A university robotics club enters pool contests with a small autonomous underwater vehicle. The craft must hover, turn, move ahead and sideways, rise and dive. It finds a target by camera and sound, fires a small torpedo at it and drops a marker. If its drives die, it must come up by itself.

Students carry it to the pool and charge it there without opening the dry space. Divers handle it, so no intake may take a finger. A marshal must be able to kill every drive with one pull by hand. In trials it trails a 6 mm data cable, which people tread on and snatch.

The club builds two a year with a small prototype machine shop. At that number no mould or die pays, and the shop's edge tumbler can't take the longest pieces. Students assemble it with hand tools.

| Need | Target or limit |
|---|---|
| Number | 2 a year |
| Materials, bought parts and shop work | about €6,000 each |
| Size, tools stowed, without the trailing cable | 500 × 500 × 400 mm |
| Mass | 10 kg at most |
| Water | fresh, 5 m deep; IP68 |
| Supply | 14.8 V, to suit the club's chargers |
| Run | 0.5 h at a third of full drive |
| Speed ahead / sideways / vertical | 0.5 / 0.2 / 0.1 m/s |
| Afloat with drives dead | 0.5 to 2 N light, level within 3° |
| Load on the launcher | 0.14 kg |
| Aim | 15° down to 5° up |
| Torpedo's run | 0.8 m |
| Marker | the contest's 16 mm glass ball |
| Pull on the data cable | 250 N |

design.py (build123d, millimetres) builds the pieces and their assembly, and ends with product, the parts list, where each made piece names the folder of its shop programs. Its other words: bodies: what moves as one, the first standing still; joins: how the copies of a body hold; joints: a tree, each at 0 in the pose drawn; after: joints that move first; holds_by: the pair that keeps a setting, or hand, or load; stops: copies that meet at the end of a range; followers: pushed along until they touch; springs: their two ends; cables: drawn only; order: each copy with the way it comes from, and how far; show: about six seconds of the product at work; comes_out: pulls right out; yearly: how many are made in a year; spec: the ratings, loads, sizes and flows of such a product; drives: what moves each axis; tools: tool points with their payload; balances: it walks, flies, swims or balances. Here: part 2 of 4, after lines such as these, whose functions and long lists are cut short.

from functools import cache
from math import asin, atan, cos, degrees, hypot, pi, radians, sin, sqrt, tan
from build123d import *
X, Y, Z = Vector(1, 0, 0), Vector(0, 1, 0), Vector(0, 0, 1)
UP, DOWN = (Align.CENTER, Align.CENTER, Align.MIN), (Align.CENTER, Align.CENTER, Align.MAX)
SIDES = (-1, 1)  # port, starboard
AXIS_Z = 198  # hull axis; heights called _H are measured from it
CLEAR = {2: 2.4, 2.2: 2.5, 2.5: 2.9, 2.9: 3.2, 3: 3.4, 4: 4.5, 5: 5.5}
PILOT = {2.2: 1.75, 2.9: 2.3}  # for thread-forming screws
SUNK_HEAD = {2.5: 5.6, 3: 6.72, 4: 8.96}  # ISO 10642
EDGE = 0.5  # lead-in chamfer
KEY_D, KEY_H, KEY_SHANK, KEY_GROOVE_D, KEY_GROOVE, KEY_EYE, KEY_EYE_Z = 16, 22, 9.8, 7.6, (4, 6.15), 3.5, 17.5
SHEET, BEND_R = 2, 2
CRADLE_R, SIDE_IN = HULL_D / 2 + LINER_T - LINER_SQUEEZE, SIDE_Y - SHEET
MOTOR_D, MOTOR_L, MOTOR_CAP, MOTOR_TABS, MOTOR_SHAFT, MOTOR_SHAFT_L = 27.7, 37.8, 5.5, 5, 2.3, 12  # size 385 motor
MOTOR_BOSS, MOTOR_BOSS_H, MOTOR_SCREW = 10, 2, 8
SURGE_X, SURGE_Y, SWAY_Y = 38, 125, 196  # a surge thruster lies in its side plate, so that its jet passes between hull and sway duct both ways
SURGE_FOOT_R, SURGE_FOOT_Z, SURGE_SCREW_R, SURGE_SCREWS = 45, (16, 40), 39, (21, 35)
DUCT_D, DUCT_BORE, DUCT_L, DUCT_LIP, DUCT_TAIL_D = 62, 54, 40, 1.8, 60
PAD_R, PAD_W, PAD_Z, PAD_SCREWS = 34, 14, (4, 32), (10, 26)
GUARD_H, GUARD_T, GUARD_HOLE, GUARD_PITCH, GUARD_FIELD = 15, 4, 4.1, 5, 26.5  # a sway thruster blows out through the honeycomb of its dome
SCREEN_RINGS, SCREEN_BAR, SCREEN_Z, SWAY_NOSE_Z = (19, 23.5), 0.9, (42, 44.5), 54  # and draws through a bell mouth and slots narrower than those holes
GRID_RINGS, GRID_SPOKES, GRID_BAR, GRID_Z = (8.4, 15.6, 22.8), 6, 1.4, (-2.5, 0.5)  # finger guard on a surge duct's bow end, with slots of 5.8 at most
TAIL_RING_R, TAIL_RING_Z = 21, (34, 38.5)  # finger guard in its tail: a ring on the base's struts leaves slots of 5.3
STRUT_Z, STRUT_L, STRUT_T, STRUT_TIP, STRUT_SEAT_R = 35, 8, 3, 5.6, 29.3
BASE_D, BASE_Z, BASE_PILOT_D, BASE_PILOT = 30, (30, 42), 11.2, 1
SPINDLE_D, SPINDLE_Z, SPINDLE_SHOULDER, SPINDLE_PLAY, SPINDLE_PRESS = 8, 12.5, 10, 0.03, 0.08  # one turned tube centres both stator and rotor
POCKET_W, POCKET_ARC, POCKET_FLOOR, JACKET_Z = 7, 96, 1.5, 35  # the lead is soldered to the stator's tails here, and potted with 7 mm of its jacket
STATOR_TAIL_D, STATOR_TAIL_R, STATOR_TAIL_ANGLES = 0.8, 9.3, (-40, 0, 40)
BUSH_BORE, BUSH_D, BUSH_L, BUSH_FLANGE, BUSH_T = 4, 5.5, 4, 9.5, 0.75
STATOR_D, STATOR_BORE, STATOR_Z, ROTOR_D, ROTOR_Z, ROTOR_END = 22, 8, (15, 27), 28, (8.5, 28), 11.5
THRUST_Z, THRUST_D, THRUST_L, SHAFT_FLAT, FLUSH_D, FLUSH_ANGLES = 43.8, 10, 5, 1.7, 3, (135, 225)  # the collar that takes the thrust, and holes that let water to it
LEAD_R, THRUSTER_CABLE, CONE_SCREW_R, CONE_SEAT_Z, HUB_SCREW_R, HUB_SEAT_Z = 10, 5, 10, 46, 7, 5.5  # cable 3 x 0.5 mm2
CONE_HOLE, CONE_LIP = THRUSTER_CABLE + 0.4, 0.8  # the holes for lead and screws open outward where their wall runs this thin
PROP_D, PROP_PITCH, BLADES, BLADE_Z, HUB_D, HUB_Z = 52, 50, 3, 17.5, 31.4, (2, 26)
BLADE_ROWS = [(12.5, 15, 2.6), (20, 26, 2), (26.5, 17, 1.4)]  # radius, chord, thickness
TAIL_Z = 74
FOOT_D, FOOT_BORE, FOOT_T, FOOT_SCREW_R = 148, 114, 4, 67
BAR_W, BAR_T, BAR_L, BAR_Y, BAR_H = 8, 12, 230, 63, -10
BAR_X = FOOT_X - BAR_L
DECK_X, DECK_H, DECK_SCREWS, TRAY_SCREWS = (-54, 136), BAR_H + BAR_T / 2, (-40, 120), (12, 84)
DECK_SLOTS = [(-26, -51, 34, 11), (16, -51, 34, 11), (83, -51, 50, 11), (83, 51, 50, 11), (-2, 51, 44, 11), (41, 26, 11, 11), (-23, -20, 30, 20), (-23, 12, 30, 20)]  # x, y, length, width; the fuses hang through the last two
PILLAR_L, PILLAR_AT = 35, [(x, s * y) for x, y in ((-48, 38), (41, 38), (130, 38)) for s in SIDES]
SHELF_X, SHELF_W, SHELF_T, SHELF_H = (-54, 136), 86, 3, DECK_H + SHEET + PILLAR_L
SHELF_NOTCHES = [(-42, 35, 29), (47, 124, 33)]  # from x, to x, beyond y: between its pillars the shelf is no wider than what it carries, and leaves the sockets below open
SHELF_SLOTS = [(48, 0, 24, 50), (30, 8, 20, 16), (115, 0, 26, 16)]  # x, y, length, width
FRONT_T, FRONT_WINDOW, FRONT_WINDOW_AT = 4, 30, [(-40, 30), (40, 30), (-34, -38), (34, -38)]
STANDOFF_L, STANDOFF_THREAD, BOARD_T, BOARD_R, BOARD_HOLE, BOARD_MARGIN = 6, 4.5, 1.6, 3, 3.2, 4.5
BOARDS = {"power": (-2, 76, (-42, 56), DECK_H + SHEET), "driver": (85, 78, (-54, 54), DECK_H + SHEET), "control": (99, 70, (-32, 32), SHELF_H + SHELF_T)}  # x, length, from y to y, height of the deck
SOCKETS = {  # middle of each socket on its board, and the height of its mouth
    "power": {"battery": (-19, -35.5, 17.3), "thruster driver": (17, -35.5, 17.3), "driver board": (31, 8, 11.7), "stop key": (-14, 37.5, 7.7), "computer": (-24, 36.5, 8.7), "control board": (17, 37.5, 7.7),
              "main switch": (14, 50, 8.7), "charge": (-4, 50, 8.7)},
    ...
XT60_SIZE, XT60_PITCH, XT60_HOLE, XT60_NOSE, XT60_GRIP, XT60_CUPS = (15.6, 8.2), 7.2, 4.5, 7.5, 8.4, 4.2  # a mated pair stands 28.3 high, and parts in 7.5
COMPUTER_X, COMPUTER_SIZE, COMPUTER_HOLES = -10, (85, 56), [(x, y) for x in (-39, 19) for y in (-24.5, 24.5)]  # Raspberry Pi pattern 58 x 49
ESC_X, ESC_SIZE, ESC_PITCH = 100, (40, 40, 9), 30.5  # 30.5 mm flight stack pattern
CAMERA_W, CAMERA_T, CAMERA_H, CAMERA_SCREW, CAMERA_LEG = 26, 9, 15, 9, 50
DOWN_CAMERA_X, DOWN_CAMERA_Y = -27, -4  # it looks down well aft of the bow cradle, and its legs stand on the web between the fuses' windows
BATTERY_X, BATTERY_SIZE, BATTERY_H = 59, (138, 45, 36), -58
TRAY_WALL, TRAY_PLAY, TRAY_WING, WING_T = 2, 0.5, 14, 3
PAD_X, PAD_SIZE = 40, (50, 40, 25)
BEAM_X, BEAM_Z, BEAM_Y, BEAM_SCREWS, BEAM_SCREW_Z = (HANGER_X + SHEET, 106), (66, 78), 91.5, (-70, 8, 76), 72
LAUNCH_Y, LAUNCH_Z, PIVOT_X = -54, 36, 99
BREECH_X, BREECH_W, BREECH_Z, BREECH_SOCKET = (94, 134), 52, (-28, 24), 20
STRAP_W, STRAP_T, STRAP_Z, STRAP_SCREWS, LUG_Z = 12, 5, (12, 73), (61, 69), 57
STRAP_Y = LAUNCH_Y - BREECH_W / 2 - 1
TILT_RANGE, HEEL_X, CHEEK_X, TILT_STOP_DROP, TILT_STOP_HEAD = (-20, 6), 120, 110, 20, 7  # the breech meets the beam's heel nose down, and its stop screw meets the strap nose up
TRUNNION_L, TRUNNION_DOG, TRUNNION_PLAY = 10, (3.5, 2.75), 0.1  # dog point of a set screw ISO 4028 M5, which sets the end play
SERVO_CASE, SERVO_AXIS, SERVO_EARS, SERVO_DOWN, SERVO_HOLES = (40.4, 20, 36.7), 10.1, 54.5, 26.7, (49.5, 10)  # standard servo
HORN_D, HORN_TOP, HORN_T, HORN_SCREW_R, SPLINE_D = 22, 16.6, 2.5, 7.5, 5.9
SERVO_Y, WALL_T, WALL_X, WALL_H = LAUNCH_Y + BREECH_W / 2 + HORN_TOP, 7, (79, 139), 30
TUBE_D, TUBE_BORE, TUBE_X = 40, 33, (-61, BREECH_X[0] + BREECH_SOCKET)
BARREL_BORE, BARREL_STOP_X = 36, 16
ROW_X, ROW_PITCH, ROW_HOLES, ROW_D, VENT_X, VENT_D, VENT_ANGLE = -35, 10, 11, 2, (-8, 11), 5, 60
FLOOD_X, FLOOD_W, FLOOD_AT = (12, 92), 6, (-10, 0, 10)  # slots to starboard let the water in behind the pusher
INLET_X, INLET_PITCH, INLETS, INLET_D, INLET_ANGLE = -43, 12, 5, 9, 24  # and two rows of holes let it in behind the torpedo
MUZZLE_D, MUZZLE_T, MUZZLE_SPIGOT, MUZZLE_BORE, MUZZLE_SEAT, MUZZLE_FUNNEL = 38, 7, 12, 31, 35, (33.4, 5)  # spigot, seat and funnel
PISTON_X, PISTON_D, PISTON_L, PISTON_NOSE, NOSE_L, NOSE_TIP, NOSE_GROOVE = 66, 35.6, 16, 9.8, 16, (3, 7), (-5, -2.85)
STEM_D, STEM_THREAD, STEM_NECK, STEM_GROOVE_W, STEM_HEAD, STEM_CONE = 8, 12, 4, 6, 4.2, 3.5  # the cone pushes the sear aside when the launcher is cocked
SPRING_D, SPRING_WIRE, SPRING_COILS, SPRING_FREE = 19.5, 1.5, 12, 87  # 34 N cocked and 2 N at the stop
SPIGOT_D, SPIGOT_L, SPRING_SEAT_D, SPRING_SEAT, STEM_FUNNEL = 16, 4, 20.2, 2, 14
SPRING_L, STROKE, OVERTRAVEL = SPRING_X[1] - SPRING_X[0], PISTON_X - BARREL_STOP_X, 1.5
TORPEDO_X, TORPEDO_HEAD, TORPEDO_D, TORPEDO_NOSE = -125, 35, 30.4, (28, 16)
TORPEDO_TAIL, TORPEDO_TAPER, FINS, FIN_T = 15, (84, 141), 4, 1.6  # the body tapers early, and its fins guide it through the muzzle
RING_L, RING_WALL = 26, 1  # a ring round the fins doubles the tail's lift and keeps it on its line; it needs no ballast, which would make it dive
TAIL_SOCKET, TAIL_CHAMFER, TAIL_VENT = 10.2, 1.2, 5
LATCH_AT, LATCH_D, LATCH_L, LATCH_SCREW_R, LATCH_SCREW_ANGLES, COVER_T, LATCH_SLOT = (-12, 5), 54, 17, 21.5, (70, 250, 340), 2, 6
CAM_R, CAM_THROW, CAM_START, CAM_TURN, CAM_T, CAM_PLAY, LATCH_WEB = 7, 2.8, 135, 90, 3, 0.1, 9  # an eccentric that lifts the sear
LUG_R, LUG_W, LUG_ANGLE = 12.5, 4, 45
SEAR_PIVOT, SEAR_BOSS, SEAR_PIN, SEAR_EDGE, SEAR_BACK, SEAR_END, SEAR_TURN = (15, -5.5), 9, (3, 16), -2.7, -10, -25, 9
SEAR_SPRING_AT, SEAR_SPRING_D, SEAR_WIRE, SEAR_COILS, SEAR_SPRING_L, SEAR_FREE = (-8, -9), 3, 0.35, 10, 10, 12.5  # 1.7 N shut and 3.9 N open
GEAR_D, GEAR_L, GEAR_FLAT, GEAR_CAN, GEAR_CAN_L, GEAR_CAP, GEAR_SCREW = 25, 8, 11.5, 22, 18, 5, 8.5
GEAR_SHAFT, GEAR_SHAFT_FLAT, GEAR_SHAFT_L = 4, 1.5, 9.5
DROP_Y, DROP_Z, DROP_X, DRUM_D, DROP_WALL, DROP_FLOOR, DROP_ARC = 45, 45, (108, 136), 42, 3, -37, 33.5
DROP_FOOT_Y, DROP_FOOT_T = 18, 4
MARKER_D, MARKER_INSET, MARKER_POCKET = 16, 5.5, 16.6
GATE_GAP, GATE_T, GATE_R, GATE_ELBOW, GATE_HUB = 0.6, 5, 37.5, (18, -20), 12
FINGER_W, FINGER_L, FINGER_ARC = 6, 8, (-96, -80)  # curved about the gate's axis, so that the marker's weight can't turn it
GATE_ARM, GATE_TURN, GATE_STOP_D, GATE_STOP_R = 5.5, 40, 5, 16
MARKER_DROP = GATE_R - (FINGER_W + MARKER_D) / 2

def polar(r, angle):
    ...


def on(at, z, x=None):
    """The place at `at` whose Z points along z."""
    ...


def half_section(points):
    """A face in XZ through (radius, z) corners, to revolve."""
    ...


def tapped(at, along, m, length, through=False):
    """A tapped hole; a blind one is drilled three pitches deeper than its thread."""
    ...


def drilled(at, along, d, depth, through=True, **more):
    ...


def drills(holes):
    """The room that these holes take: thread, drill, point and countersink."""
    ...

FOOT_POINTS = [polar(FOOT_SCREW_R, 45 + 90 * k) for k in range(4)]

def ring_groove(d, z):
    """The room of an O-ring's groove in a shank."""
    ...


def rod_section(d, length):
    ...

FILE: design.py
@cache
def make_pump_motor():
    with BuildPart() as motor:
        Cylinder(MOTOR_D / 2, MOTOR_L - MOTOR_CAP, align=DOWN)
        fillet(motor.faces().sort_by(Axis.Z)[-1].edges(), 0.9)
        Cylinder((MOTOR_D - 1) / 2, MOTOR_L, align=DOWN)
        Cylinder(MOTOR_BOSS / 2, MOTOR_BOSS_H, align=UP)
        Cylinder(MOTOR_SHAFT / 2 + 0.02, 2 * MOTOR_BOSS_H + 2, mode=Mode.SUBTRACT)
        with Locations((0, 0, -MOTOR_L)):
            Cylinder(MOTOR_BOSS / 2, MOTOR_TABS / 2, align=DOWN)
            with GridLocations(0.66 * MOTOR_D, 0, 2, 1):
                Box(0.4, 0.1 * MOTOR_D, MOTOR_TABS, align=DOWN)
        with GridLocations(2 * MOTOR_SCREW, 0, 2, 1):
            Cylinder(1.25, 6, mode=Mode.SUBTRACT)
    return motor.part


@cache
def make_pump_shaft():
    with BuildPart() as shaft:
        with Locations((0, 0, MOTOR_SHAFT_L)):
            Cylinder(MOTOR_SHAFT / 2, MOTOR_SHAFT_L + MOTOR_BOSS_H + 0.9, align=DOWN)
        chamfer(shaft.edges().group_by(Axis.Z)[-1], 0.2)
    return shaft.part


# ---------------------------------------------------------------- thrusters

def thruster_place(k):
    """0, 1: surge; 2, 3: sway."""
    side = SIDES[k % 2]
    return on((SURGE_X, side * SURGE_Y, AXIS_Z), X, side * Y) if k < 2 else on((0, side * SWAY_Y, AXIS_Z), -side * Y, -Z)


def duct_place(k):
    """Its pad or foot points down."""
    return on(thruster_place(k).position, X, -Z) if k < 2 else thruster_place(k)


STRUT_WAYS = [Vector(polar(1, 45 + 90 * k)) for k in range(4)]
INSERT_D, INSERT_L = 4, 4
SURGE_FOOT_T = 2 * (SIDE_IN - SURGE_Y)


def duct(domed):
    with BuildPart() as part:
        lip, throat = DUCT_D / 2 - DUCT_LIP, 8
        with BuildSketch(Plane.XZ):
            with BuildLine():
                RadiusArc((lip, 0), (DUCT_BORE / 2, throat), 18)
                Polyline((DUCT_BORE / 2, throat), (DUCT_BORE / 2, DUCT_L - EDGE), (DUCT_BORE / 2 + EDGE, DUCT_L), (DUCT_TAIL_D / 2, DUCT_L), (DUCT_D / 2, DUCT_L / 2), (DUCT_D / 2, 0))
                if domed:
                    EllipticalCenterArc((0, 0), DUCT_D / 2, GUARD_H, start_angle=-90, arc_size=90)
                    EllipticalCenterArc((0, 0), lip, GUARD_H - GUARD_T, start_angle=-90, arc_size=90)
                    Line((0, -GUARD_H), (0, GUARD_T - GUARD_H))
                else:
                    ThreePointArc((DUCT_D / 2, 0), (lip + DUCT_LIP / 2, -DUCT_LIP / 2), (lip, 0))
            make_face()
        revolve(axis=Axis.Z)
        with Locations(*[on(way * STRUT_SEAT_R + Z * STRUT_Z, way) for way in STRUT_WAYS]):
            Cylinder(2.4, 4, align=UP, mode=Mode.SUBTRACT)
            Cylinder(CLEAR[2.2] / 2, 4, align=DOWN, mode=Mode.SUBTRACT)
        root = DUCT_BORE / 2 + 1.5
        if domed:
            with BuildSketch(Plane.YZ.offset(PAD_R)):
                with Locations((0, sum(PAD_Z) / 2)):
                    RectangleRounded(PAD_W, PAD_Z[1] - PAD_Z[0], 4)
            extrude(amount=root - PAD_R)
            with Locations(*[on((PAD_R, 0, z), -X) for z in PAD_SCREWS]):
                Cylinder(INSERT_D / 2, INSERT_L + 1.2, align=UP, mode=Mode.SUBTRACT)
            grid = [GUARD_PITCH * (i * X + j * Vector(polar(1, 60))) for i in range(-6, 7) for j in range(-6, 7)]
            with BuildSketch(Plane.XY.offset(-1)):
                with Locations(*[at for at in grid if at.length <= GUARD_FIELD]):
                    RegularPolygon(GUARD_HOLE / 2, 6, major_radius=False, rotation=30)
            extrude(amount=-GUARD_H, mode=Mode.SUBTRACT)
        else:
            with BuildSketch(Plane.XZ) as foot:  # either face lies on a side plate, and takes the inserts
                with Locations((root, SURGE_FOOT_Z[0])):
                    Rectangle(SURGE_FOOT_R - root, SURGE_FOOT_Z[1] - SURGE_FOOT_Z[0], align=Align.MIN)
                fillet(foot.vertices().group_by(Axis.X)[-1], 4)
                with Locations(*[(SURGE_SCREW_R, z) for z in SURGE_SCREWS]):
                    Circle(INSERT_D / 2, mode=Mode.SUBTRACT)
            extrude(amount=SURGE_FOOT_T / 2, both=True)
            with BuildSketch(Plane.XY.offset(GRID_Z[0])):
                for r in GRID_RINGS[::-1]:
                    Circle(r + GRID_BAR / 2)
                    Circle(r - GRID_BAR / 2, mode=Mode.SUBTRACT)
                with PolarLocations(0, GRID_SPOKES // 2, start_angle=30, angular_range=180):
                    Rectangle(DUCT_D - DUCT_LIP, GRID_BAR)
            extrude(amount=GRID_Z[1] - GRID_Z[0])
    return part.part


@cache
def make_surge_duct():
    return duct(False)


@cache
def make_sway_duct():
    return duct(True)


BASE_END, SHAFT_END = BASE_Z[1] + BASE_PILOT, THRUST_Z + THRUST_L + 0.5
BASE_HOLES = [drilled((0, 0, BASE_END), -Z, SPINDLE_D - 0.2, BASE_END - BASE_Z[0], ream=SPINDLE_D)]
SEAT_R, SHANK_R = (SPINDLE_D - SPINDLE_PLAY) / 2, (SPINDLE_D + SPINDLE_PRESS) / 2
SPINDLE_SEAT = [(SEAT_R - 0.3, SPINDLE_Z), (SEAT_R, SPINDLE_Z + 0.3), (SEAT_R, STATOR_Z[1]), (SPINDLE_SHOULDER / 2, STATOR_Z[1])]
SPINDLE_SHANK = [(SHANK_R - 0.3, BASE_END), (SHANK_R, BASE_END - 1), (SHANK_R, BASE_Z[0]), (SPINDLE_SHOULDER / 2, BASE_Z[0])]
STATOR_TAILS = [polar(STATOR_TAIL_R, angle) for angle in STATOR_TAIL_ANGLES]
POCKET_Z = BASE_Z[0] + POCKET_FLOOR


@cache
def make_thruster_spindle():
    with BuildPart() as spindle:  # seat and bore are cut in one chucking: with the bushes' play, 0.07 of the 0.4 air gap is lost at most
        revolve(half_section([(BUSH_D / 2, SPINDLE_Z), *SPINDLE_SEAT, *SPINDLE_SHANK[::-1], (BUSH_D / 2, BASE_END)]), Axis.Z)
    return spindle.part


def splice_pocket():
    with BuildSketch(Plane.XY.offset(POCKET_Z)) as outline:
        SlotArc(CenterArc((0, 0), LEAD_R, -POCKET_ARC / 2, POCKET_ARC, mode=Mode.PRIVATE), POCKET_W)
    return outline.sketch


@cache
def make_thruster_potting():
    with BuildPart() as resin:  # the three soldered joints inside it are left out
        extrude(splice_pocket(), BASE_Z[1] - POCKET_Z, dir=Z)
        with Locations((LEAD_R, 0, JACKET_Z)):
            Cylinder(THRUSTER_CABLE / 2, BASE_Z[1], align=UP, mode=Mode.SUBTRACT)
        with Locations(*STATOR_TAILS):
            Cylinder(STATOR_TAIL_D / 2, JACKET_Z, align=UP, mode=Mode.SUBTRACT)
    return resin.part


@cache
def make_thruster_base():
    with BuildPart() as base:
        revolve(half_section([(0, BASE_Z[0]), (BASE_D / 2, BASE_Z[0]), (BASE_D / 2, BASE_Z[1]), (BASE_PILOT_D / 2, BASE_Z[1]), (BASE_PILOT_D / 2, BASE_END), (0, BASE_END)]), Axis.Z)
        inner, outer = TAIL_RING_R - GRID_BAR / 2, TAIL_RING_R + GRID_BAR / 2
        revolve(half_section([(inner, TAIL_RING_Z[0]), (outer, TAIL_RING_Z[0]), (outer, TAIL_RING_Z[1]), (inner, TAIL_RING_Z[1])]), Axis.Z)  # the struts join it to the base
        for way in STRUT_WAYS:
            strut = Plane(Z * STRUT_Z, x_dir=Z, z_dir=way)
            with BuildSketch(strut.offset(BASE_D / 2 - 1)):
                SlotOverall(STRUT_L, STRUT_T)
            extrude(amount=(DUCT_BORE - BASE_D) / 2 + 1)
            with Locations(strut.offset(DUCT_BORE / 2)):
                Cylinder(STRUT_TIP / 2, 9, align=DOWN)
                Cylinder(PILOT[2.2] / 2, 8, align=DOWN, mode=Mode.SUBTRACT)
        Cylinder(DUCT_BORE / 2 - 0.05, BASE_END, align=UP, mode=Mode.INTERSECT)
        extrude(splice_pocket(), BASE_Z[1], dir=Z, mode=Mode.SUBTRACT)
        with Locations(*[(*p, BASE_Z[1]) for p in STATOR_TAILS]):
            Hole(STATOR_TAIL_D / 2 + 0.3)
        with Locations(*[(0, s * CONE_SCREW_R, BASE_Z[1]) for s in SIDES]):
            Hole(PILOT[2.2] / 2, 7)
        add(drills(BASE_HOLES), mode=Mode.SUBTRACT)
    return base.part


def motor_cone(tip):
    """The lead's cut end goes through it before the splice is made; for service it slides back along the lead."""
    with BuildPart() as cone:
        with BuildSketch(Plane.XZ):
            with BuildLine():
                Polyline((0, tip), (0, SHAFT_END + 1.5), (BASE_PILOT_D / 2 + 0.15, SHAFT_END + 1.5), (BASE_PILOT_D / 2 + 0.15, BASE_Z[1]), (BASE_D / 2, BASE_Z[1]))
                EllipticalCenterArc((0, BASE_Z[1]), BASE_D / 2, tip - BASE_Z[1], start_angle=0, arc_size=90)
            make_face()
        revolve(axis=Axis.Z)
        with Locations((LEAD_R, 0, BASE_Z[1])):
            Cylinder(CONE_HOLE / 2, tip, align=UP, mode=Mode.SUBTRACT)
        with Locations(*[(0, s * CONE_SCREW_R, CONE_SEAT_Z) for s in SIDES]):
            Cylinder(CONE_HOLE / 2, tip, align=UP, mode=Mode.SUBTRACT)
            Cylinder(CLEAR[2.2] / 2, 5, align=DOWN, mode=Mode.SUBTRACT)
        lip = BASE_Z[1] + (tip - BASE_Z[1]) * sqrt(1 - ((LEAD_R + CONE_HOLE / 2 + CONE_LIP) / (BASE_D / 2)) ** 2)
        with Locations(*[Rot(0, 0, angle) * Pos(LEAD_R + BASE_D / 2, 0, lip) for angle in (-90, 0, 90)]):
            Box(BASE_D, CONE_HOLE, tip, align=UP, mode=Mode.SUBTRACT)
        with Locations(*[on((0, 0, THRUST_Z + FLUSH_D / 2), polar(1, angle)) for angle in FLUSH_ANGLES]):
            Cylinder(FLUSH_D / 2, BASE_D, align=UP, mode=Mode.SUBTRACT)
    return cone.part


@cache
def make_tail_cone():
    return motor_cone(TAIL_Z)


@cache
def make_sway_nose():
    with BuildPart() as nose:
        add(motor_cone(SWAY_NOSE_Z))
        with BuildSketch(Plane.XZ):  # bell mouth, just clear of the duct's end
            with BuildLine():
                throat, lip = (DUCT_BORE / 2 + EDGE, DUCT_L + 0.3), (DUCT_D / 2, SCREEN_Z[1] + 1.5)
                RadiusArc(throat, lip, 6.5)
                Polyline(lip, (DUCT_D / 2, throat[1]), throat)
            make_face()
        revolve(axis=Axis.Z)
        with BuildSketch(Plane.XY.offset(SCREEN_Z[0])):
            for r in SCREEN_RINGS[::-1]:
                Circle(r + SCREEN_BAR / 2)
                Circle(r - SCREEN_BAR / 2, mode=Mode.SUBTRACT)
            with PolarLocations(BASE_D / 2 - 1, GRID_SPOKES):
                Rectangle((DUCT_D - BASE_D) / 2, GRID_BAR, align=(Align.MIN, Align.CENTER))
        extrude(amount=SCREEN_Z[1] - SCREEN_Z[0])
    return nose.part


def propeller(hand):
    with BuildPart() as blade:
        for r, chord, thick in BLADE_ROWS:
            with BuildSketch(Plane((r, 0, BLADE_Z), x_dir=Y, z_dir=X)):
                SlotOverall(chord, thick, rotation=hand * degrees(atan(PROP_PITCH / (2 * pi * r))))
        loft()
        Cylinder(PROP_D / 2, DUCT_L, align=UP, mode=Mode.INTERSECT)
    with BuildPart() as prop:
        with Locations((0, 0, HUB_Z[0])):
            Cylinder(HUB_D / 2, HUB_Z[1] - HUB_Z[0], align=UP, rotation=(0, 0, 60))
        fillet(prop.edges().sort_by(Axis.Z)[0], 6.5)
        with PolarLocations(0, BLADES):
            add(blade.part)
        with Locations((0, 0, ROTOR_Z[0])):
            Cylinder(ROTOR_D / 2 + 0.15, DUCT_L, align=UP, mode=Mode.SUBTRACT)
        with Locations(*[(s * HUB_SCREW_R, 0, HUB_SEAT_Z) for s in SIDES]):
            Cylinder(2.6, 5, align=DOWN, mode=Mode.SUBTRACT)
            Cylinder(CLEAR[2.5] / 2, 5, align=UP, mode=Mode.SUBTRACT)
    return prop.part


@cache
def make_right_propeller():
    return propeller(1)


@cache
def make_left_propeller():
    return propeller(-1)


@cache
def make_stator():
    with BuildPart() as stator:
        with BuildSketch(Plane.XY.offset(STATOR_Z[0])):
            Circle(STATOR_D / 2)
            with PolarLocations(STATOR_D / 2 - 2, 9, start_angle=20):
                Rectangle(6, 1.4, mode=Mode.SUBTRACT)
            Circle(STATOR_BORE / 2, mode=Mode.SUBTRACT)
        extrude(amount=STATOR_Z[1] - STATOR_Z[0])
        with BuildSketch(Plane.XY.offset(STATOR_Z[0] - 1.8)):  # coils
            with PolarLocations(8, 9):
                RectangleRounded(4, 3.2, 1)
        extrude(amount=STATOR_Z[1] - STATOR_Z[0] + 3.6)
        with Locations(*[(*p, STATOR_Z[1]) for p in STATOR_TAILS]):  # enamelled tails of the three phases
            Cylinder(STATOR_TAIL_D / 2, JACKET_Z - STATOR_Z[1], align=UP)
    return stator.part


@cache
def make_rotor():
    with BuildPart() as rotor:
        r, iron, shaft = ROTOR_D / 2, ROTOR_D / 2 - 1, BUSH_BORE / 2
        revolve(half_section([(0, ROTOR_Z[0]), (r - EDGE, ROTOR_Z[0]), (r, ROTOR_Z[0] + EDGE), (r, ROTOR_Z[1]), (iron, ROTOR_Z[1]), (iron, ROTOR_END), (shaft, ROTOR_END),
                              (shaft, SHAFT_END - 0.3), (shaft - 0.3, SHAFT_END), (0, SHAFT_END)]), Axis.Z)
        with Locations((SHAFT_FLAT, 0, THRUST_Z + THRUST_L / 2)):  # a flat with two shoulders, for the collar's screw
            Box(shaft, BUSH_BORE, THRUST_L - 1.6, align=(Align.MIN, Align.CENTER, Align.CENTER), mode=Mode.SUBTRACT)
        with BuildSketch(Plane.XY.offset(STATOR_Z[0])):  # twelve magnets
            with PolarLocations(iron - 0.7, 12):
                Rectangle(1.8, 4.6)
        extrude(amount=STATOR_Z[1] - STATOR_Z[0])
        with Locations(*[(s * HUB_SCREW_R, 0) for s in SIDES]):
            Cylinder(1.25, ROTOR_END, align=UP, mode=Mode.SUBTRACT)
    return rotor.part


@cache
def make_thrust_collar():
    with BuildPart() as ring:
        Cylinder(THRUST_D / 2, THRUST_L, align=UP)
        chamfer(ring.edges().filter_by(GeomType.CIRCLE), 0.2)
        Hole(BUSH_BORE / 2 + 0.01)
        add(drills([tapped((THRUST_D / 2, 0, THRUST_L / 2), -X, 3, THRUST_D / 2, True)]), mode=Mode.SUBTRACT)
    return ring.part


# ---------------------------------------------------------------- rack

def foot_outline():
    with BuildSketch() as outline:
        Circle(FOOT_D / 2)
        Circle(FOOT_BORE / 2, mode=Mode.SUBTRACT)
    return outline.sketch


FOOT_HOLES = [drilled((*p, FOOT_T), -Z, CLEAR[3], FOOT_T) for p in FOOT_POINTS] + [drilled((s * BAR_Y, BAR_H, FOOT_T), -Z, CLEAR[4], FOOT_T, countersink=SUNK_HEAD[4] + 0.1) for s in SIDES]


@cache
def make_rack_foot():
    with BuildPart() as foot:
        extrude(foot_outline(), FOOT_T)
        add(drills(FOOT_HOLES), mode=Mode.SUBTRACT)
    return foot.part


BAR_HOLES = [tapped((0, 0, 0), X, 4, 10), tapped((BAR_L, 0, 0), -X, 4, 10)] + [tapped((x - BAR_X, 0, BAR_T / 2), -Z, 3, BAR_T, True) for x in DECK_SCREWS + TRAY_SCREWS]


@cache
def make_rack_rail():
    with BuildPart() as bar:
        Box(BAR_L, BAR_W, BAR_T, align=(Align.MIN, Align.CENTER, Align.CENTER))
        add(drills(BAR_HOLES), mode=Mode.SUBTRACT)
    return bar.part


def board_holes(name):
    _, length, edges, _ = BOARDS[name]
    return [(i * (length / 2 - BOARD_MARGIN), y - j * BOARD_MARGIN) for i in SIDES for j, y in zip(SIDES, edges)]


def board_posts(name):
    return [(BOARDS[name][0] + x, y) for x, y in board_holes(name)]


ESC_POINTS = [(i * ESC_PITCH / 2, j * ESC_PITCH / 2) for i in SIDES for j in SIDES]
COMPUTER_POSTS = [(COMPUTER_X + x, y) for x, y in COMPUTER_HOLES]
DECK_POSTS = board_posts("power") + board_posts("driver")
CAMERA_POSTS = [(DOWN_CAMERA_X + s * CAMERA_SCREW, DOWN_CAMERA_Y) for s in SIDES]


def deck_outline():
    with BuildSketch() as outline:
        with Locations((sum(DECK_X) / 2, 0)):
            RectangleRounded(DECK_X[1] - DECK_X[0], 2 * BAR_Y + BAR_W + 2, 3)
        for x, y, length, width in DECK_SLOTS:
            with Locations((x, y)):
                RectangleRounded(length, width, 5, mode=Mode.SUBTRACT)
        with Locations(*[(x, s * BAR_Y) for x in DECK_SCREWS for s in SIDES], *PILLAR_AT, *DECK_POSTS, *[(ESC_X + x, y) for x, y in ESC_POINTS]):
            Circle(CLEAR[3] / 2, mode=Mode.SUBTRACT)
        with Locations(*CAMERA_POSTS):
            Circle(CLEAR[2.5] / 2, mode=Mode.SUBTRACT)
    return outline.sketch


@cache
def make_deck():
    with BuildPart() as deck:
        extrude(deck_outline(), SHEET)
    return deck.part


def shelf_outline():
    with BuildSketch() as outline:
        with Locations((sum(SHELF_X) / 2, 0)):
            RectangleRounded(SHELF_X[1] - SHELF_X[0], SHELF_W, 4)
        for start, end, y in SHELF_NOTCHES:
            with Locations(*[((start + end) / 2, s * (y + SHELF_W / 2)) for s in SIDES]):
                RectangleRounded(end - start, SHELF_W, 3, mode=Mode.SUBTRACT)
        for x, y, length, width in SHELF_SLOTS:
            with Locations((x, y)):
                RectangleRounded(length, width, 5, mode=Mode.SUBTRACT)
        for points, m in ((PILLAR_AT + board_posts("control"), 3), (COMPUTER_POSTS, 2.5)):
            with Locations(*points):
                Circle(CLEAR[m] / 2, mode=Mode.SUBTRACT)
    return outline.sketch


@cache
def make_shelf():
    with BuildPart() as shelf:
        extrude(shelf_outline(), SHELF_T)
    return shelf.part


@cache
def make_rack_front():
    with BuildPart() as front:
        with BuildSketch():
            Circle(FOOT_D / 2)
            for points, d in ((FRONT_WINDOW_AT, FRONT_WINDOW), ([(s * BAR_Y, BAR_H) for s in SIDES], CLEAR[4]), ([(0, s * CAMERA_SCREW) for s in SIDES], CLEAR[2.5])):
                with Locations(*points):
                    Circle(d / 2, mode=Mode.SUBTRACT)
        extrude(amount=FRONT_T)
    return front.part


TRAY_FLOOR_H, WING_H = BATTERY_H - TRAY_WALL, BAR_H - BAR_T / 2


@cache
def make_battery_tray():
    length, width, height = (size + 2 * TRAY_PLAY for size in BATTERY_SIZE)
    with BuildPart() as tray:
        with Locations((BATTERY_X, 0, TRAY_FLOOR_H)):
            Box(length + 2 * TRAY_WALL, width + 2 * TRAY_WALL, height / 2, align=UP)
        fillet(tray.edges().filter_by(Axis.Z), TRAY_WALL)
        for x in TRAY_SCREWS:
            with BuildSketch(Plane.YZ.offset(x)):
                wall, tip, knee = width / 2 + TRAY_WALL, BAR_Y + BAR_W / 2, BAR_Y - 2 * BAR_W
                half = [(tip, WING_H), (tip, WING_H - WING_T), (knee + 2, WING_H - WING_T), (wall, TRAY_FLOOR_H + 8), (width / 2, TRAY_FLOOR_H + 8), (width / 2, TRAY_FLOOR_H + 12), (knee, WING_H)]
                Polygon(*half[::-1], align=None)
                mirror(about=Plane.YZ)
            extrude(amount=TRAY_WING / 2, both=True)
        with Locations((BATTERY_X, 0, BATTERY_H)):
            Box(length, width, height, align=UP, mode=Mode.SUBTRACT)
        with Locations(*[(x, s * BAR_Y, WING_H) for x in TRAY_SCREWS for s in SIDES]):
            Hole(CLEAR[3] / 2)
    return tray.part


@cache
def make_battery_pad():
    with BuildPart() as pad:
        with BuildSketch():
            RectangleRounded(*PAD_SIZE[:2], 4)
        extrude(amount=PAD_SIZE[2])
    return pad.part


def bare_board(name):
    with BuildPart() as board:
        with BuildSketch():
            _, length, edges, _ = BOARDS[name]
            with Locations((0, sum(edges) / 2)):
                RectangleRounded(length, edges[1] - edges[0], BOARD_R)
            with Locations(*board_holes(name)):
                Circle(BOARD_HOLE / 2, mode=Mode.SUBTRACT)
        extrude(amount=BOARD_T)
    return board.part


@cache
def make_power_board():
    with BuildPart() as board:
        add(bare_board("power"))
        with Locations(*[SOCKETS["power"][name][:2] for name in ("battery", "thruster driver")]), GridLocations(XT60_PITCH, 0, 2, 1):
            Hole(XT60_HOLE / 2)
    return board.part


@cache
def make_driver_board():
    return bare_board("driver")


@cache
def make_control_board():
    return bare_board("control")


# ---------------------------------------------------------------- launcher and dropper

SERVO_MID = PIVOT_X + SERVO_CASE[0] / 2 - SERVO_AXIS
SERVO_POINTS = [(SERVO_MID + i * SERVO_HOLES[0] / 2, LAUNCH_Z + j * SERVO_HOLES[1] / 2) for i in SIDES for j in SIDES]
WALL_Y = SERVO_Y - 2.5  # the servo goes in top first from starboard, so its lead stays on that side
TILT_STOP = ((STRAP_W + TILT_STOP_HEAD) / 2 + TILT_STOP_DROP * sin(radians(TILT_RANGE[1]))) / cos(radians(TILT_RANGE[1]))  # aft of the pivot

@cache
def make_tool_beam():
    with BuildPart() as beam:
        mid, width = sum(BEAM_X) / 2, BEAM_X[1] - BEAM_X[0]
        with Locations((mid, 0, BEAM_Z[0])):
            Box(width, 2 * BEAM_Y, BEAM_Z[1] - BEAM_Z[0], align=UP)
        with Locations((BEAM_X[0], -BEAM_Y, BEAM_Z[1])):  # lug and cheek round the trunnion strap
            for reach, low in ((STRAP_Y - STRAP_T, LUG_Z), (STRAP_Y, STRAP_SCREWS[0])):
                Box(CHEEK_X - BEAM_X[0], BEAM_Y + reach, BEAM_Z[1] - low, align=(Align.MIN, Align.MIN, Align.MAX))
        with BuildSketch(Plane.XZ.offset(-STRAP_Y)):  # heel
            Polygon((BEAM_X[1], BEAM_Z[0]), (HEEL_X, BEAM_Z[0]), (HEEL_X, BEAM_Z[1] - 4), (CHEEK_X, BEAM_Z[1]), (BEAM_X[1], BEAM_Z[1]), align=None)
            with Locations(Pos(PIVOT_X, LAUNCH_Z) * Rot(0, 0, -TILT_RANGE[0]) * Pos(0, BREECH_Z[1])):
                Rectangle(2 * BREECH_W, BREECH_W, align=(Align.CENTER, Align.MAX), mode=Mode.SUBTRACT)
        extrude(amount=STRAP_Y - LAUNCH_Y - BREECH_W / 2)
        with BuildSketch(Plane.XZ.offset(-WALL_Y)):  # wall for the servo
            low, high = LAUNCH_Z - WALL_H / 2, LAUNCH_Z + WALL_H / 2
            Polygon((WALL_X[0], low), (WALL_X[1], low), (WALL_X[1], high), (BEAM_X[1], BEAM_Z[1]), (BEAM_X[0], BEAM_Z[1]), (BEAM_X[0], high + 8), (WALL_X[0], high), align=None)
            with Locations((SERVO_MID, LAUNCH_Z)):
                Rectangle(SERVO_CASE[0] + 0.5, SERVO_CASE[1] + 0.5, mode=Mode.SUBTRACT)
            with Locations(*SERVO_POINTS):
                Circle(PILOT[2.9] / 2, mode=Mode.SUBTRACT)
        extrude(amount=WALL_T)
        with Locations((PIVOT_X + STRAP_W / 2 + 0.2, STRAP_Y, STRAP_Z[1])):
            Box(width, STRAP_T, STRAP_Z[1] - LUG_Z, align=Align.MAX, mode=Mode.SUBTRACT)
        with Locations(*[on((PIVOT_X, -BEAM_Y, z), Y) for z in STRAP_SCREWS]):
            Cylinder(CLEAR[3] / 2, BEAM_Y + STRAP_Y, align=UP, mode=Mode.SUBTRACT)
        with Locations(*[on((BEAM_X[0], y, BEAM_SCREW_Z), X) for y in BEAM_SCREWS], *[on((mid, DROP_Y + s * DROP_FOOT_Y, BEAM_Z[0]), Z) for s in SIDES]):
            Cylinder(PILOT[2.9] / 2, 12, align=UP, mode=Mode.SUBTRACT)
    return beam.part


STRAP_HOLES = [tapped((0, 0, STRAP_T), -Z, 5, STRAP_T, True)] + [tapped((0, z - LAUNCH_Z, STRAP_T), -Z, 3, STRAP_T, True) for z in STRAP_SCREWS]


@cache
def make_trunnion_strap():
    with BuildPart() as strap:
        with Locations((0, STRAP_Z[0] - LAUNCH_Z, 0)):
            Box(STRAP_W, STRAP_Z[1] - STRAP_Z[0], STRAP_T, align=(Align.CENTER, Align.MIN, Align.MIN))
        add(drills(STRAP_HOLES), mode=Mode.SUBTRACT)
    return strap.part


# The launcher's pieces have Z along the tube, pointing aft, X to starboard and Y up.
BREECH_L, BREECH_BORE, STEM_HOLE = BREECH_X[1] - BREECH_X[0], TUBE_D + 0.1, STEM_D + 0.3
BREECH_PIVOT, TUBE_SCREW_AT = PIVOT_X - BREECH_X[0], 14
LATCH_POINTS = [polar(LATCH_SCREW_R, angle) for angle in LATCH_SCREW_ANGLES]
HORN_POINTS = [(s * HORN_SCREW_R, 0) for s in SIDES]
LATCH_FRAME, CAM_AT = Rot(0, 0, degrees(atan(LATCH_AT[1] / LATCH_AT[0]))), (-hypot(*LATCH_AT), 0)
SEAR_PIN_AT, SEAR_PIN_IN = tuple((LATCH_FRAME * Pos(*SEAR_PIVOT)).position)[:2], 6
BREECH_REAR_HOLES = [tapped((*p, BREECH_L), -Z, 3, 9.5) for p in LATCH_POINTS]
PIN_SOCKET = drilled((*SEAR_PIN_AT, BREECH_L), -Z, SEAR_PIN[0] + 0.1, SEAR_PIN_IN + 0.5, False)
SHAFT_RELIEF = drilled((*LATCH_AT, BREECH_L), -Z, GEAR_SHAFT + 0.5, 3.5, False)
BREECH_SIDE_HOLES = [drilled((-BREECH_W / 2, 0, BREECH_PIVOT), X, TRUNNION_DOG[0] + 0.1, 8), tapped((0, BREECH_Z[0], TUBE_SCREW_AT), Y, 4, 10, True),
                     tapped((-BREECH_W / 2, -TILT_STOP_DROP, BREECH_PIVOT + TILT_STOP), X, 4, 11.5),
                     *[tapped((BREECH_W / 2, y, BREECH_PIVOT), -X, 2.5, 10, True) for y, _ in HORN_POINTS]]


@cache
def make_breech():
    with BuildPart() as breech:
        with Locations((0, sum(BREECH_Z) / 2)):
            Box(BREECH_W, BREECH_Z[1] - BREECH_Z[0], BREECH_L, align=UP)
        revolve(half_section([(0, 0), (BREECH_BORE / 2 + EDGE, 0), (BREECH_BORE / 2, EDGE), (BREECH_BORE / 2, BREECH_SOCKET),
                              (SPRING_SEAT_D / 2, BREECH_SOCKET), (SPRING_SEAT_D / 2, BREECH_SOCKET + SPRING_SEAT), (0, BREECH_SOCKET + SPRING_SEAT)]), Axis.Z, mode=Mode.SUBTRACT)
        add(drills([drilled((0, 0, BREECH_SOCKET + SPRING_SEAT), Z, STEM_HOLE, BREECH_L, countersink=STEM_FUNNEL), SHAFT_RELIEF, PIN_SOCKET, *BREECH_REAR_HOLES, *BREECH_SIDE_HOLES]), mode=Mode.SUBTRACT)
    return breech.part


TUBE_L = TUBE_X[1] - TUBE_X[0]
TUBE_INSIDE = [(BARREL_BORE / 2 + EDGE, TUBE_L), (BARREL_BORE / 2, TUBE_L - EDGE), (BARREL_BORE / 2, BARREL_STOP_X - TUBE_X[0]), (TUBE_BORE / 2, BARREL_STOP_X - TUBE_X[0]),
               (TUBE_BORE / 2, MUZZLE_SPIGOT + 0.5), (MUZZLE_SEAT / 2, MUZZLE_SPIGOT + 0.5), (MUZZLE_SEAT / 2, EDGE), (MUZZLE_SEAT / 2 + EDGE, 0)]
TUBE_HOLES = [drilled((*polar(TUBE_D / 2, angle), x - TUBE_X[0]), (*polar(-1, angle), 0), d, 5)
              for d, stations, angles in ((ROW_D, [ROW_X + k * ROW_PITCH for k in range(ROW_HOLES)], (180,)), (VENT_D, VENT_X, (VENT_ANGLE, -VENT_ANGLE, 180 + VENT_ANGLE, 180 - VENT_ANGLE))) for angle in angles for x in stations]
TUBE_HOLES += [drilled((*polar(TUBE_D / 2, s * INLET_ANGLE), INLET_X + k * INLET_PITCH - TUBE_X[0]), (*polar(-1, s * INLET_ANGLE), 0), INLET_D, 5) for s in SIDES for k in range(INLETS)]
TUBE_HOLES += [drilled((0, -TUBE_D / 2, BREECH_X[0] + TUBE_SCREW_AT - TUBE_X[0]), Y, 4.1, 5)]  # takes the tip of the tube's screw


@cache
def make_launch_tube():
    with BuildPart() as tube:
        revolve(half_section(rod_section(TUBE_D, TUBE_L) + TUBE_INSIDE), Axis.Z)
        add(drills(TUBE_HOLES), mode=Mode.SUBTRACT)
        with BuildSketch(Plane.YZ):
            with Locations(*[(y, sum(FLOOD_X) / 2 - TUBE_X[0]) for y in FLOOD_AT]):
                SlotOverall(FLOOD_X[1] - FLOOD_X[0], FLOOD_W, rotation=90)
        extrude(amount=TUBE_D, mode=Mode.SUBTRACT)
    return tube.part


MUZZLE_FIT = MUZZLE_SEAT - 0.1
MUZZLE_OUTSIDE = [(MUZZLE_FIT / 2 - 0.2, MUZZLE_SPIGOT), (MUZZLE_FIT / 2, MUZZLE_SPIGOT - 1), (MUZZLE_FIT / 2, 0), (MUZZLE_D / 2, 0), (MUZZLE_D / 2, 1 - MUZZLE_T), (MUZZLE_D / 2 - 1, -MUZZLE_T)]
MUZZLE_INSIDE = [(MUZZLE_BORE / 2 + EDGE, -MUZZLE_T), (MUZZLE_BORE / 2, EDGE - MUZZLE_T), (MUZZLE_BORE / 2, MUZZLE_SPIGOT - MUZZLE_FUNNEL[1]), (MUZZLE_FUNNEL[0] / 2, MUZZLE_SPIGOT)]


@cache
def make_muzzle_bush():
    with BuildPart() as bush:
        revolve(half_section(MUZZLE_OUTSIDE + MUZZLE_INSIDE), Axis.Z)
    return bush.part


PISTON_END = PISTON_L + SPIGOT_L
PISTON_OUTSIDE = [(NOSE_TIP[0] / 2, -NOSE_L), (PISTON_NOSE / 2, NOSE_TIP[1] - NOSE_L), (PISTON_NOSE / 2, 0), (PISTON_D / 2 - 0.2, 0), (PISTON_D / 2, 0.2), (PISTON_D / 2, PISTON_L - EDGE), (PISTON_D / 2 - EDGE, PISTON_L),
                  (SPIGOT_D / 2, PISTON_L), (SPIGOT_D / 2, PISTON_END - EDGE), (SPIGOT_D / 2 - EDGE, PISTON_END)]
PISTON_THREAD = tapped((0, 0, PISTON_END), -Z, 5, STEM_THREAD + 1.5)


@cache
def make_pusher():
    with BuildPart() as pusher:
        revolve(half_section([(0, -NOSE_L), *PISTON_OUTSIDE, (0, PISTON_END)]), Axis.Z)
        revolve(ring_groove(KEY_GROOVE_D, NOSE_GROOVE), Axis.Z, mode=Mode.SUBTRACT)
        add(drills([PISTON_THREAD]), mode=Mode.SUBTRACT)
    return pusher.part


STEM_X = PISTON_X + PISTON_END
STEM_CATCH = BREECH_X[1] + CAM_PLAY + CAM_T - STEM_X
STEM_L, STEM_GROOVE, STEM_RELIEF = STEM_CATCH + STEM_HEAD, (STEM_CATCH - STEM_GROOVE_W, STEM_CATCH), (3.8, 1.6)
STEM_OUTSIDE = [(1.9, -STEM_THREAD), (2.5, 0.6 - STEM_THREAD), (2.5, 0), (STEM_D / 2, 0), (STEM_D / 2, STEM_L - STEM_CONE), (STEM_NECK / 2, STEM_L)]


@cache
def make_pusher_stem():
    with BuildPart() as stem:
        revolve(half_section([(0, -STEM_THREAD), *STEM_OUTSIDE, (0, STEM_L)]), Axis.Z)
        revolve(ring_groove(STEM_NECK, STEM_GROOVE), Axis.Z, mode=Mode.SUBTRACT)
        revolve(ring_groove(STEM_RELIEF[0], (-STEM_RELIEF[1], 0)), Axis.Z, mode=Mode.SUBTRACT)
    return stem.part


@cache
def coil_spring(d, wire, length):
    with BuildPart() as spring:
        Cylinder(d / 2, length, align=UP)
        Hole(d / 2 - wire)
    return spring.part


@cache
def make_launch_spring():
    return coil_spring(SPRING_D, SPRING_WIRE, SPRING_L)


@cache
def make_sear_spring():
    return coil_spring(SEAR_SPRING_D, SEAR_WIRE, SEAR_SPRING_L)


TORPEDO_L = PISTON_X - TORPEDO_X
TAIL_HOLES = [drilled((0, 0, TORPEDO_L), -Z, TAIL_SOCKET, NOSE_L + 1, False, countersink=TAIL_SOCKET + 2 * TAIL_CHAMFER)]


@cache
def make_torpedo():
    shoulder, tip = TUBE_X[0] - MUZZLE_T - OVERTRAVEL - TORPEDO_X, TORPEDO_D / 2 - 0.1
    with BuildPart() as torpedo:  # solid PA12 weighs about what the water does
        with BuildSketch(Plane.XZ):
            with BuildLine():
                EllipticalCenterArc((0, TORPEDO_NOSE[1]), TORPEDO_NOSE[0] / 2, TORPEDO_NOSE[1], start_angle=-90, arc_size=90)
                Polyline((TORPEDO_NOSE[0] / 2, TORPEDO_NOSE[1]), (TORPEDO_HEAD / 2, shoulder), (TORPEDO_D / 2, shoulder), (TORPEDO_D / 2, TORPEDO_TAPER[0]), (TORPEDO_TAIL / 2, TORPEDO_TAPER[1]),
                         (TORPEDO_TAIL / 2, TORPEDO_L), (0, TORPEDO_L), (0, 0))
            make_face()
        revolve(axis=Axis.Z)
        fin = half_section([(0, TORPEDO_TAPER[0]), (tip - 0.1, TORPEDO_TAPER[0]), (tip - 0.1, TORPEDO_L), (0, TORPEDO_L)])  # grows out of the taper without a step
        for k in range(FINS):
            extrude(Rot(0, 0, 360 * (k + 0.5) / FINS) * fin, FIN_T / 2, both=True)
        front = TORPEDO_L - RING_L
        revolve(half_section([(tip - RING_WALL, front), (tip - EDGE, front), (tip, front + 2), (tip, TORPEDO_L - 2), (tip - EDGE, TORPEDO_L), (tip - RING_WALL, TORPEDO_L)]), Axis.Z)
        vent = drilled((0, -TORPEDO_TAIL / 2, TORPEDO_L - NOSE_L + TAIL_VENT / 2), Y, TAIL_VENT, TORPEDO_TAIL)  # lets water in ahead of the pusher's nose
        add(drills([*TAIL_HOLES, vent]), mode=Mode.SUBTRACT)
    return torpedo.part


def gearbox_outline(play=0.0):
    with BuildSketch() as outline:
        Circle(GEAR_D / 2 + play)
        with Locations((0, GEAR_FLAT + play)):
            Rectangle(GEAR_D, GEAR_D, align=(Align.CENTER, Align.MIN), mode=Mode.SUBTRACT)
    return outline.sketch


def d_outline(play=0.0):
    with BuildSketch() as outline:
        Circle(GEAR_SHAFT / 2 + play)
        with Locations((0, GEAR_SHAFT_FLAT + play)):
            Rectangle(GEAR_SHAFT + 1, GEAR_SHAFT, align=(Align.CENTER, Align.MIN), mode=Mode.SUBTRACT)
    return outline.sketch


CAM_CENTRE = polar(CAM_THROW, CAM_START)
SEAR_TAIL, LATCH_POCKET = CAM_CENTRE[1] - CAM_R, CAM_T + 0.5
SEAR_HOLES = [drilled((*SEAR_PIVOT, CAM_T), -Z, SEAR_PIN[0] + 0.1, CAM_T)]
RING_HOLES = [drilled((*SEAR_PIN_AT, LATCH_POCKET), Z, SEAR_PIN[0] - 0.05, SEAR_PIN[1] - SEAR_PIN_IN - LATCH_POCKET, False)]


def sear_outline():
    with BuildSketch() as outline:  # its edge lies 1.3 deep in the stem's groove, and its tail on the cam
        Polygon((SEAR_PIVOT[0], SEAR_BACK), (SEAR_PIVOT[0], SEAR_EDGE), (-STEM_D / 2, SEAR_EDGE), (-STEM_D, SEAR_TAIL), (SEAR_END, SEAR_TAIL), (SEAR_END + 1.5, SEAR_BACK), align=None)
        with Locations(SEAR_PIVOT):
            Circle(SEAR_BOSS / 2)
        with Locations(SEAR_SPRING_AT):
            Rectangle(SEAR_SPRING_D + 0.6, CAM_T, align=(Align.CENTER, Align.MAX), mode=Mode.SUBTRACT)
    return outline.sketch


@cache
def make_sear():
    with BuildPart() as sear:
        extrude(sear_outline(), CAM_T, dir=Z)
        add(drills(SEAR_HOLES), mode=Mode.SUBTRACT)
    return sear.part


def latch_pocket():
    """The room in which cam, sear and spring move."""
    with BuildSketch() as sweep:  # the cam's lug stops at both ends of this
        Polygon((0, 0), polar(2 * LUG_R, LUG_ANGLE), polar(2 * LUG_R, LUG_ANGLE + CAM_TURN), align=None)
        with Locations(Rot(0, 0, LUG_ANGLE), Rot(0, 0, LUG_ANGLE + CAM_TURN)):
            Rectangle(2 * LUG_R, LUG_W + 0.04, align=(Align.MIN, Align.CENTER))
        Circle(LUG_R + 0.6, mode=Mode.INTERSECT)
        Circle(CAM_R + CAM_THROW + 0.5)
    with BuildSketch() as pocket:
        with Locations(CAM_AT):
            add(sweep.sketch)
        back, reach = SEAR_BACK - 0.5, SEAR_PIVOT[0] + LATCH_D / 2  # open at the rim, where a screwdriver can lift the sear's tail to unload
        Polygon((SEAR_PIVOT[0], back), (SEAR_PIVOT[0], SEAR_EDGE + 1), (-LATCH_D / 2, SEAR_EDGE + 1), (-LATCH_D / 2, back - reach * tan(radians(SEAR_TURN))), align=None)
        with Locations(SEAR_PIVOT):
            Circle(SEAR_BOSS / 2 + 0.5)
        with Locations(SEAR_SPRING_AT):
            Rectangle(SEAR_SPRING_D + 0.6, SEAR_SPRING_L, align=(Align.CENTER, Align.MAX))
    return pocket.sketch


@cache
def make_latch_ring():
    with BuildPart() as ring:
        Cylinder(LATCH_D / 2, LATCH_L, align=UP)
        chamfer(ring.edges().filter_by(GeomType.CIRCLE), EDGE)
        extrude(LATCH_FRAME * latch_pocket(), LATCH_POCKET, dir=Z, mode=Mode.SUBTRACT)
        extrude(on((*LATCH_AT, LATCH_WEB), Z, -X) * gearbox_outline(0.15), LATCH_L, dir=Z, mode=Mode.SUBTRACT)
        with Locations(LATCH_AT):
            Hole(GEAR_SHAFT / 2 + 0.3)
        with Locations(LATCH_FRAME * Pos(1.5 - LATCH_D / 2, 0)):  # slot in the rim beside the motor
            Box(LATCH_SLOT, LATCH_SLOT, LATCH_L, align=(Align.MAX, Align.CENTER, Align.MIN), mode=Mode.SUBTRACT)
        Hole(STEM_D / 2 + 0.4)
        with Locations(*LATCH_POINTS):
            Hole(CLEAR[3] / 2)
        add(drills(RING_HOLES), mode=Mode.SUBTRACT)
    return ring.part


@cache
def make_latch_cover():
    with BuildPart() as cover:
        with BuildSketch():
            Circle(LATCH_D / 2)
            with Locations(LATCH_AT):
                Circle(GEAR_CAN / 2 + 0.2, mode=Mode.SUBTRACT)
            with Locations(*LATCH_POINTS):
                Circle(CLEAR[3] / 2, mode=Mode.SUBTRACT)
        extrude(amount=COVER_T)
    return cover.part


@cache
def make_latch_cam():
    with BuildPart() as cam:
        with BuildSketch():
            with Locations(LATCH_FRAME * Rot(0, 0, LUG_ANGLE)):
                Rectangle(LUG_R, LUG_W, align=(Align.MIN, Align.CENTER))
            with Locations(LATCH_FRAME * Pos(*CAM_CENTRE)):
                Circle(CAM_R)
            add(d_outline(0.05), rotation=180, mode=Mode.SUBTRACT)
        extrude(amount=CAM_T)
    return cam.part


@cache
def make_gear_motor():
    with BuildPart() as motor:
        extrude(gearbox_outline(), GEAR_L, dir=-Z)
        Cylinder(GEAR_CAN / 2, GEAR_L + GEAR_CAN_L - GEAR_CAP, align=DOWN)
        Cylinder(GEAR_CAN / 2 - 1, GEAR_L + GEAR_CAN_L, align=DOWN)  # end cap
        fillet(motor.edges().sort_by(Axis.Z)[0], 2)
        Cylinder(4, GEAR_L + GEAR_CAN_L + 3, align=DOWN)  # potted cable entry
        Cylinder(GEAR_SHAFT / 2 + 0.02, 5, align=DOWN, mode=Mode.SUBTRACT)
        with GridLocations(2 * GEAR_SCREW, 0, 2, 1):
            Cylinder(1.25, 6, align=DOWN, mode=Mode.SUBTRACT)
    return motor.part


@cache
def make_gear_shaft():
    with BuildPart() as shaft:
        with Locations((0, 0, GEAR_SHAFT_L)):
            Cylinder(GEAR_SHAFT / 2, GEAR_SHAFT_L + 4.9, align=DOWN)
        with Locations((0, GEAR_SHAFT_FLAT, 1)):
            Box(GEAR_SHAFT, GEAR_SHAFT, GEAR_SHAFT_L, align=(Align.CENTER, Align.MIN, Align.MIN), mode=Mode.SUBTRACT)
    return shaft.part


DROP_L = DROP_X[1] - DROP_X[0]
GATE_WAY, GATE_ASIDE = degrees(atan(GATE_ELBOW[1] / GATE_ELBOW[0])), degrees(asin((GATE_ARM + GATE_STOP_D) / 2 / GATE_STOP_R))


@cache
def make_dropper():
    with BuildPart() as body:  # Z points aft from the rear face, on the gate's axis
        with BuildSketch():
            Rectangle(DRUM_D, DROP_ARC, align=(Align.CENTER, Align.MAX))
            Circle(DROP_ARC, mode=Mode.INTERSECT)
            with Locations((-DRUM_D / 2, 0)):
                Rectangle(DRUM_D / 2 - MARKER_POCKET / 2 - 1, -DROP_FLOOR, align=(Align.MIN, Align.MAX))
            Circle(DRUM_D / 2)
        extrude(amount=-DROP_L)
        fillet(body.faces().sort_by(Axis.Z)[-1].edges().sort_by(Axis.Y)[-1], 1.5)
        foot = BEAM_Z[0] - DROP_Z
        with Locations((0, foot, 4 - DROP_L)):
            Box(2 * DROP_FOOT_Y + 8, DROP_FOOT_T, DROP_X[0] + 3 - BEAM_X[0], align=(Align.CENTER, Align.MAX, Align.MAX))
        with Locations(*[on((s * DROP_FOOT_Y, foot, sum(BEAM_X) / 2 - DROP_X[1]), -Y) for s in SIDES]):
            Cylinder(CLEAR[2.9] / 2, DROP_FOOT_T, align=UP, mode=Mode.SUBTRACT)
        with Locations((0, 0, -DROP_WALL)):
            Cylinder(GEAR_D / 2 + 0.2, DROP_L, align=DOWN, mode=Mode.SUBTRACT)
        Hole(GEAR_SHAFT / 2 + 0.3)
        with Locations(*[polar(GATE_STOP_R, angle) for angle in (GATE_WAY - GATE_ASIDE, GATE_WAY + GATE_TURN + GATE_ASIDE)]):
            Cylinder(GATE_STOP_D / 2, GATE_GAP + GATE_T, align=UP)
        add(drills([drilled((s * GEAR_SCREW, 0, 0), -Z, 2.7, DROP_WALL, countersink=SUNK_HEAD[2.5] + 0.1) for s in SIDES]), mode=Mode.SUBTRACT)
        with Locations(on((0, MARKER_D / 2 + 1 - MARKER_DROP, -MARKER_INSET), -Y)):
            Cylinder(MARKER_POCKET / 2, 2 * MARKER_D, align=UP, mode=Mode.SUBTRACT)
    return body.part


FINGER_POINTS = [polar(GATE_R, angle) for angle in FINGER_ARC]
FINGER_HOLES = [tapped((*p, FINGER_L), -Z, 2.5, FINGER_L, True) for p in FINGER_POINTS]


def finger_outline():
    with BuildSketch() as outline:
        SlotArc(CenterArc((0, 0), GATE_R, FINGER_ARC[0], FINGER_ARC[1] - FINGER_ARC[0], mode=Mode.PRIVATE), FINGER_W)
    return outline.sketch


@cache
def make_gate_finger():
    with BuildPart() as finger:
        extrude(finger_outline(), FINGER_L, dir=Z)
        add(drills(FINGER_HOLES), mode=Mode.SUBTRACT)
    return finger.part


def gate_outline():
    with BuildSketch() as outline:
        corners = [Vector(0, 0), Vector(GATE_ELBOW), Vector(FINGER_POINTS[1])]
        for a, b in zip(corners, corners[1:]):
            SlotCenterPoint((a + b) / 2, b, GATE_ARM)
        Circle(GATE_HUB / 2)
        add(finger_outline())
        add(d_outline(0.05), mode=Mode.SUBTRACT)
    return outline.sketch


GATE_HOLES = [*[drilled((*p, GATE_T), -Z, CLEAR[2.5], GATE_T) for p in FINGER_POINTS], tapped((0, GATE_HUB / 2, GATE_T / 2), -Y, 2.5, GATE_HUB / 2 - GEAR_SHAFT_FLAT, True)]


@cache
def make_gate():
    with BuildPart() as gate:
        extrude(gate_outline(), GATE_T, dir=Z)
        add(drills(GATE_HOLES), mode=Mode.SUBTRACT)
    return gate.part


@cache
def make_servo():
    with BuildPart() as case:
        with Locations((PIVOT_X - SERVO_MID, 0, -SERVO_DOWN)):
            Box(*SERVO_CASE, align=UP)
        fillet(case.edges().filter_by(Axis.Z), 1)
        with BuildSketch():
            with Locations((PIVOT_X - SERVO_MID, 0)):
                RectangleRounded(SERVO_EARS, SERVO_CASE[1] - 0.4, 1.6)
                with GridLocations(*SERVO_HOLES, 2, 2):
                    Circle(CLEAR[3] / 2, mode=Mode.SUBTRACT)
        extrude(amount=2.5)
        Cylinder(4.5, 11.6, align=UP)
        with Locations((0, 0, 11.6)):
            Cylinder(SPLINE_D / 2 + 0.05, 4, align=DOWN, mode=Mode.SUBTRACT)
    return case.part


def spline_outline(play=0.0):
    with BuildSketch() as outline:  # 25-tooth servo spline
        Polygon(*[polar(SPLINE_D / 2 + play - 0.3 * (k % 2), 7.2 * k) for k in range(50)], align=None)
    return outline.sketch


@cache
def make_servo_output():
    with BuildPart() as output:
        with Locations((0, 0, 7.7)):
            Cylinder(SPLINE_D / 2, 4, align=UP)
        extrude(Pos(0, 0, 11.7) * spline_outline(), 3.7, dir=Z)
    return output.part


@cache
def make_servo_horn():
    with BuildPart() as horn:
        with Locations((0, 0, HORN_TOP)):
            Cylinder(HORN_D / 2, HORN_T, align=DOWN)
            Cylinder(4.2, 4.5, align=DOWN)
        extrude(Pos(0, 0, 11.7) * spline_outline(-0.02), 3.7, dir=Z, mode=Mode.SUBTRACT)
        with Locations(*[(0, y) for y, _ in HORN_POINTS]):
            Hole(CLEAR[2.5] / 2)
    return horn.part


# ---------------------------------------------------------------- other bought parts

@cache
def screw(kind, m, length):
    head, high = {"ISO4762": {2: (3.8, 2), 2.5: (4.5, 2.5), 3: (5.5, 3), 4: (7, 4), 5: (8.5, 5)}, "ISO7380": {2.5: (4.7, 1.5), 3: (5.7, 1.65), 4: (7.6, 2.2)}, "TAPPING": {2.2: (4.2, 1.8), 2.9: (5.5, 2.4)}, "ISO10642": {m: (SUNK_HEAD.get(m), 0)}}[kind][m]
    r, top = m / 2, head / 2
    tip = [(0.2, -length), (r, 0.8 * m - length)] if kind == "TAPPING" else [(0.78 * r, -length), (r, 0.12 * m - length)]
    with BuildPart() as part:
        if kind == "ISO10642":
            revolve(half_section([(0, -length), *tip, (r, r - top), (top, 0), (0, 0)]), Axis.Z)
        else:
            revolve(half_section([(0, -length), *tip, (r, 0), (top, 0), (top, high), (0, high)]), Axis.Z)
            fillet(part.edges().filter_by(GeomType.CIRCLE).sort_by(Axis.Z)[-1], high * (0.1 if kind == "ISO4762" else 0.7))
        with BuildSketch(Plane.XY.offset(high)):
            if kind == "TAPPING":
                Rectangle(m, m / 4)
                Rectangle(m / 4, m)
            else:
                RegularPolygon(m * (0.4 if kind == "ISO4762" else 0.32), 6, major_radius=False)
        extrude(amount=-0.45 * m, mode=Mode.SUBTRACT)
    return part.part


@cache
def nut(m, flats, high, insert=0):
    with BuildPart() as part:
        with BuildSketch():
            RegularPolygon(flats / 2, 6, major_radius=False)
        extrude(amount=high)
        if insert:
            Cylinder(0.47 * flats, insert, align=UP)
        Hole(m / 2)
    return part.part


@cache
def sleeve(d, bore, high):
    with BuildPart() as part:
        Cylinder(d / 2, high, align=UP)
        if bore:
            Hole(bore / 2)
    return part.part


@cache
def set_screw(m, length, dog=None):
    with BuildPart() as grub:
        Cylinder(m / 2, length - (dog[1] if dog else 0), align=DOWN)
        chamfer(grub.edges().sort_by(Axis.Z)[0], 0.12 * m)
        if dog:
            Cylinder(dog[0] / 2, length, align=DOWN)
        with BuildSketch():
            RegularPolygon({2: 0.9, 2.5: 1.3, 3: 1.5, 5: 2.5, 6: 3}[m] / 2, 6, major_radius=False)
        extrude(amount=-0.5 * m, mode=Mode.SUBTRACT)
    return grub.part


@cache
def dowel(d, length):
    with BuildPart() as pin:
        Cylinder(d / 2, length, align=UP)
        chamfer(pin.edges().filter_by(GeomType.CIRCLE), d / 10)
    return pin.part


@cache
def make_insert():
    with BuildPart() as insert:
        Cylinder(INSERT_D / 2, INSERT_L, align=DOWN)
        Hole(1.5)
    return insert.part


@cache
def o_ring(bore, cord):
    with BuildPart() as part:
        Torus((bore + cord) / 2, cord / 2)
    return part.part
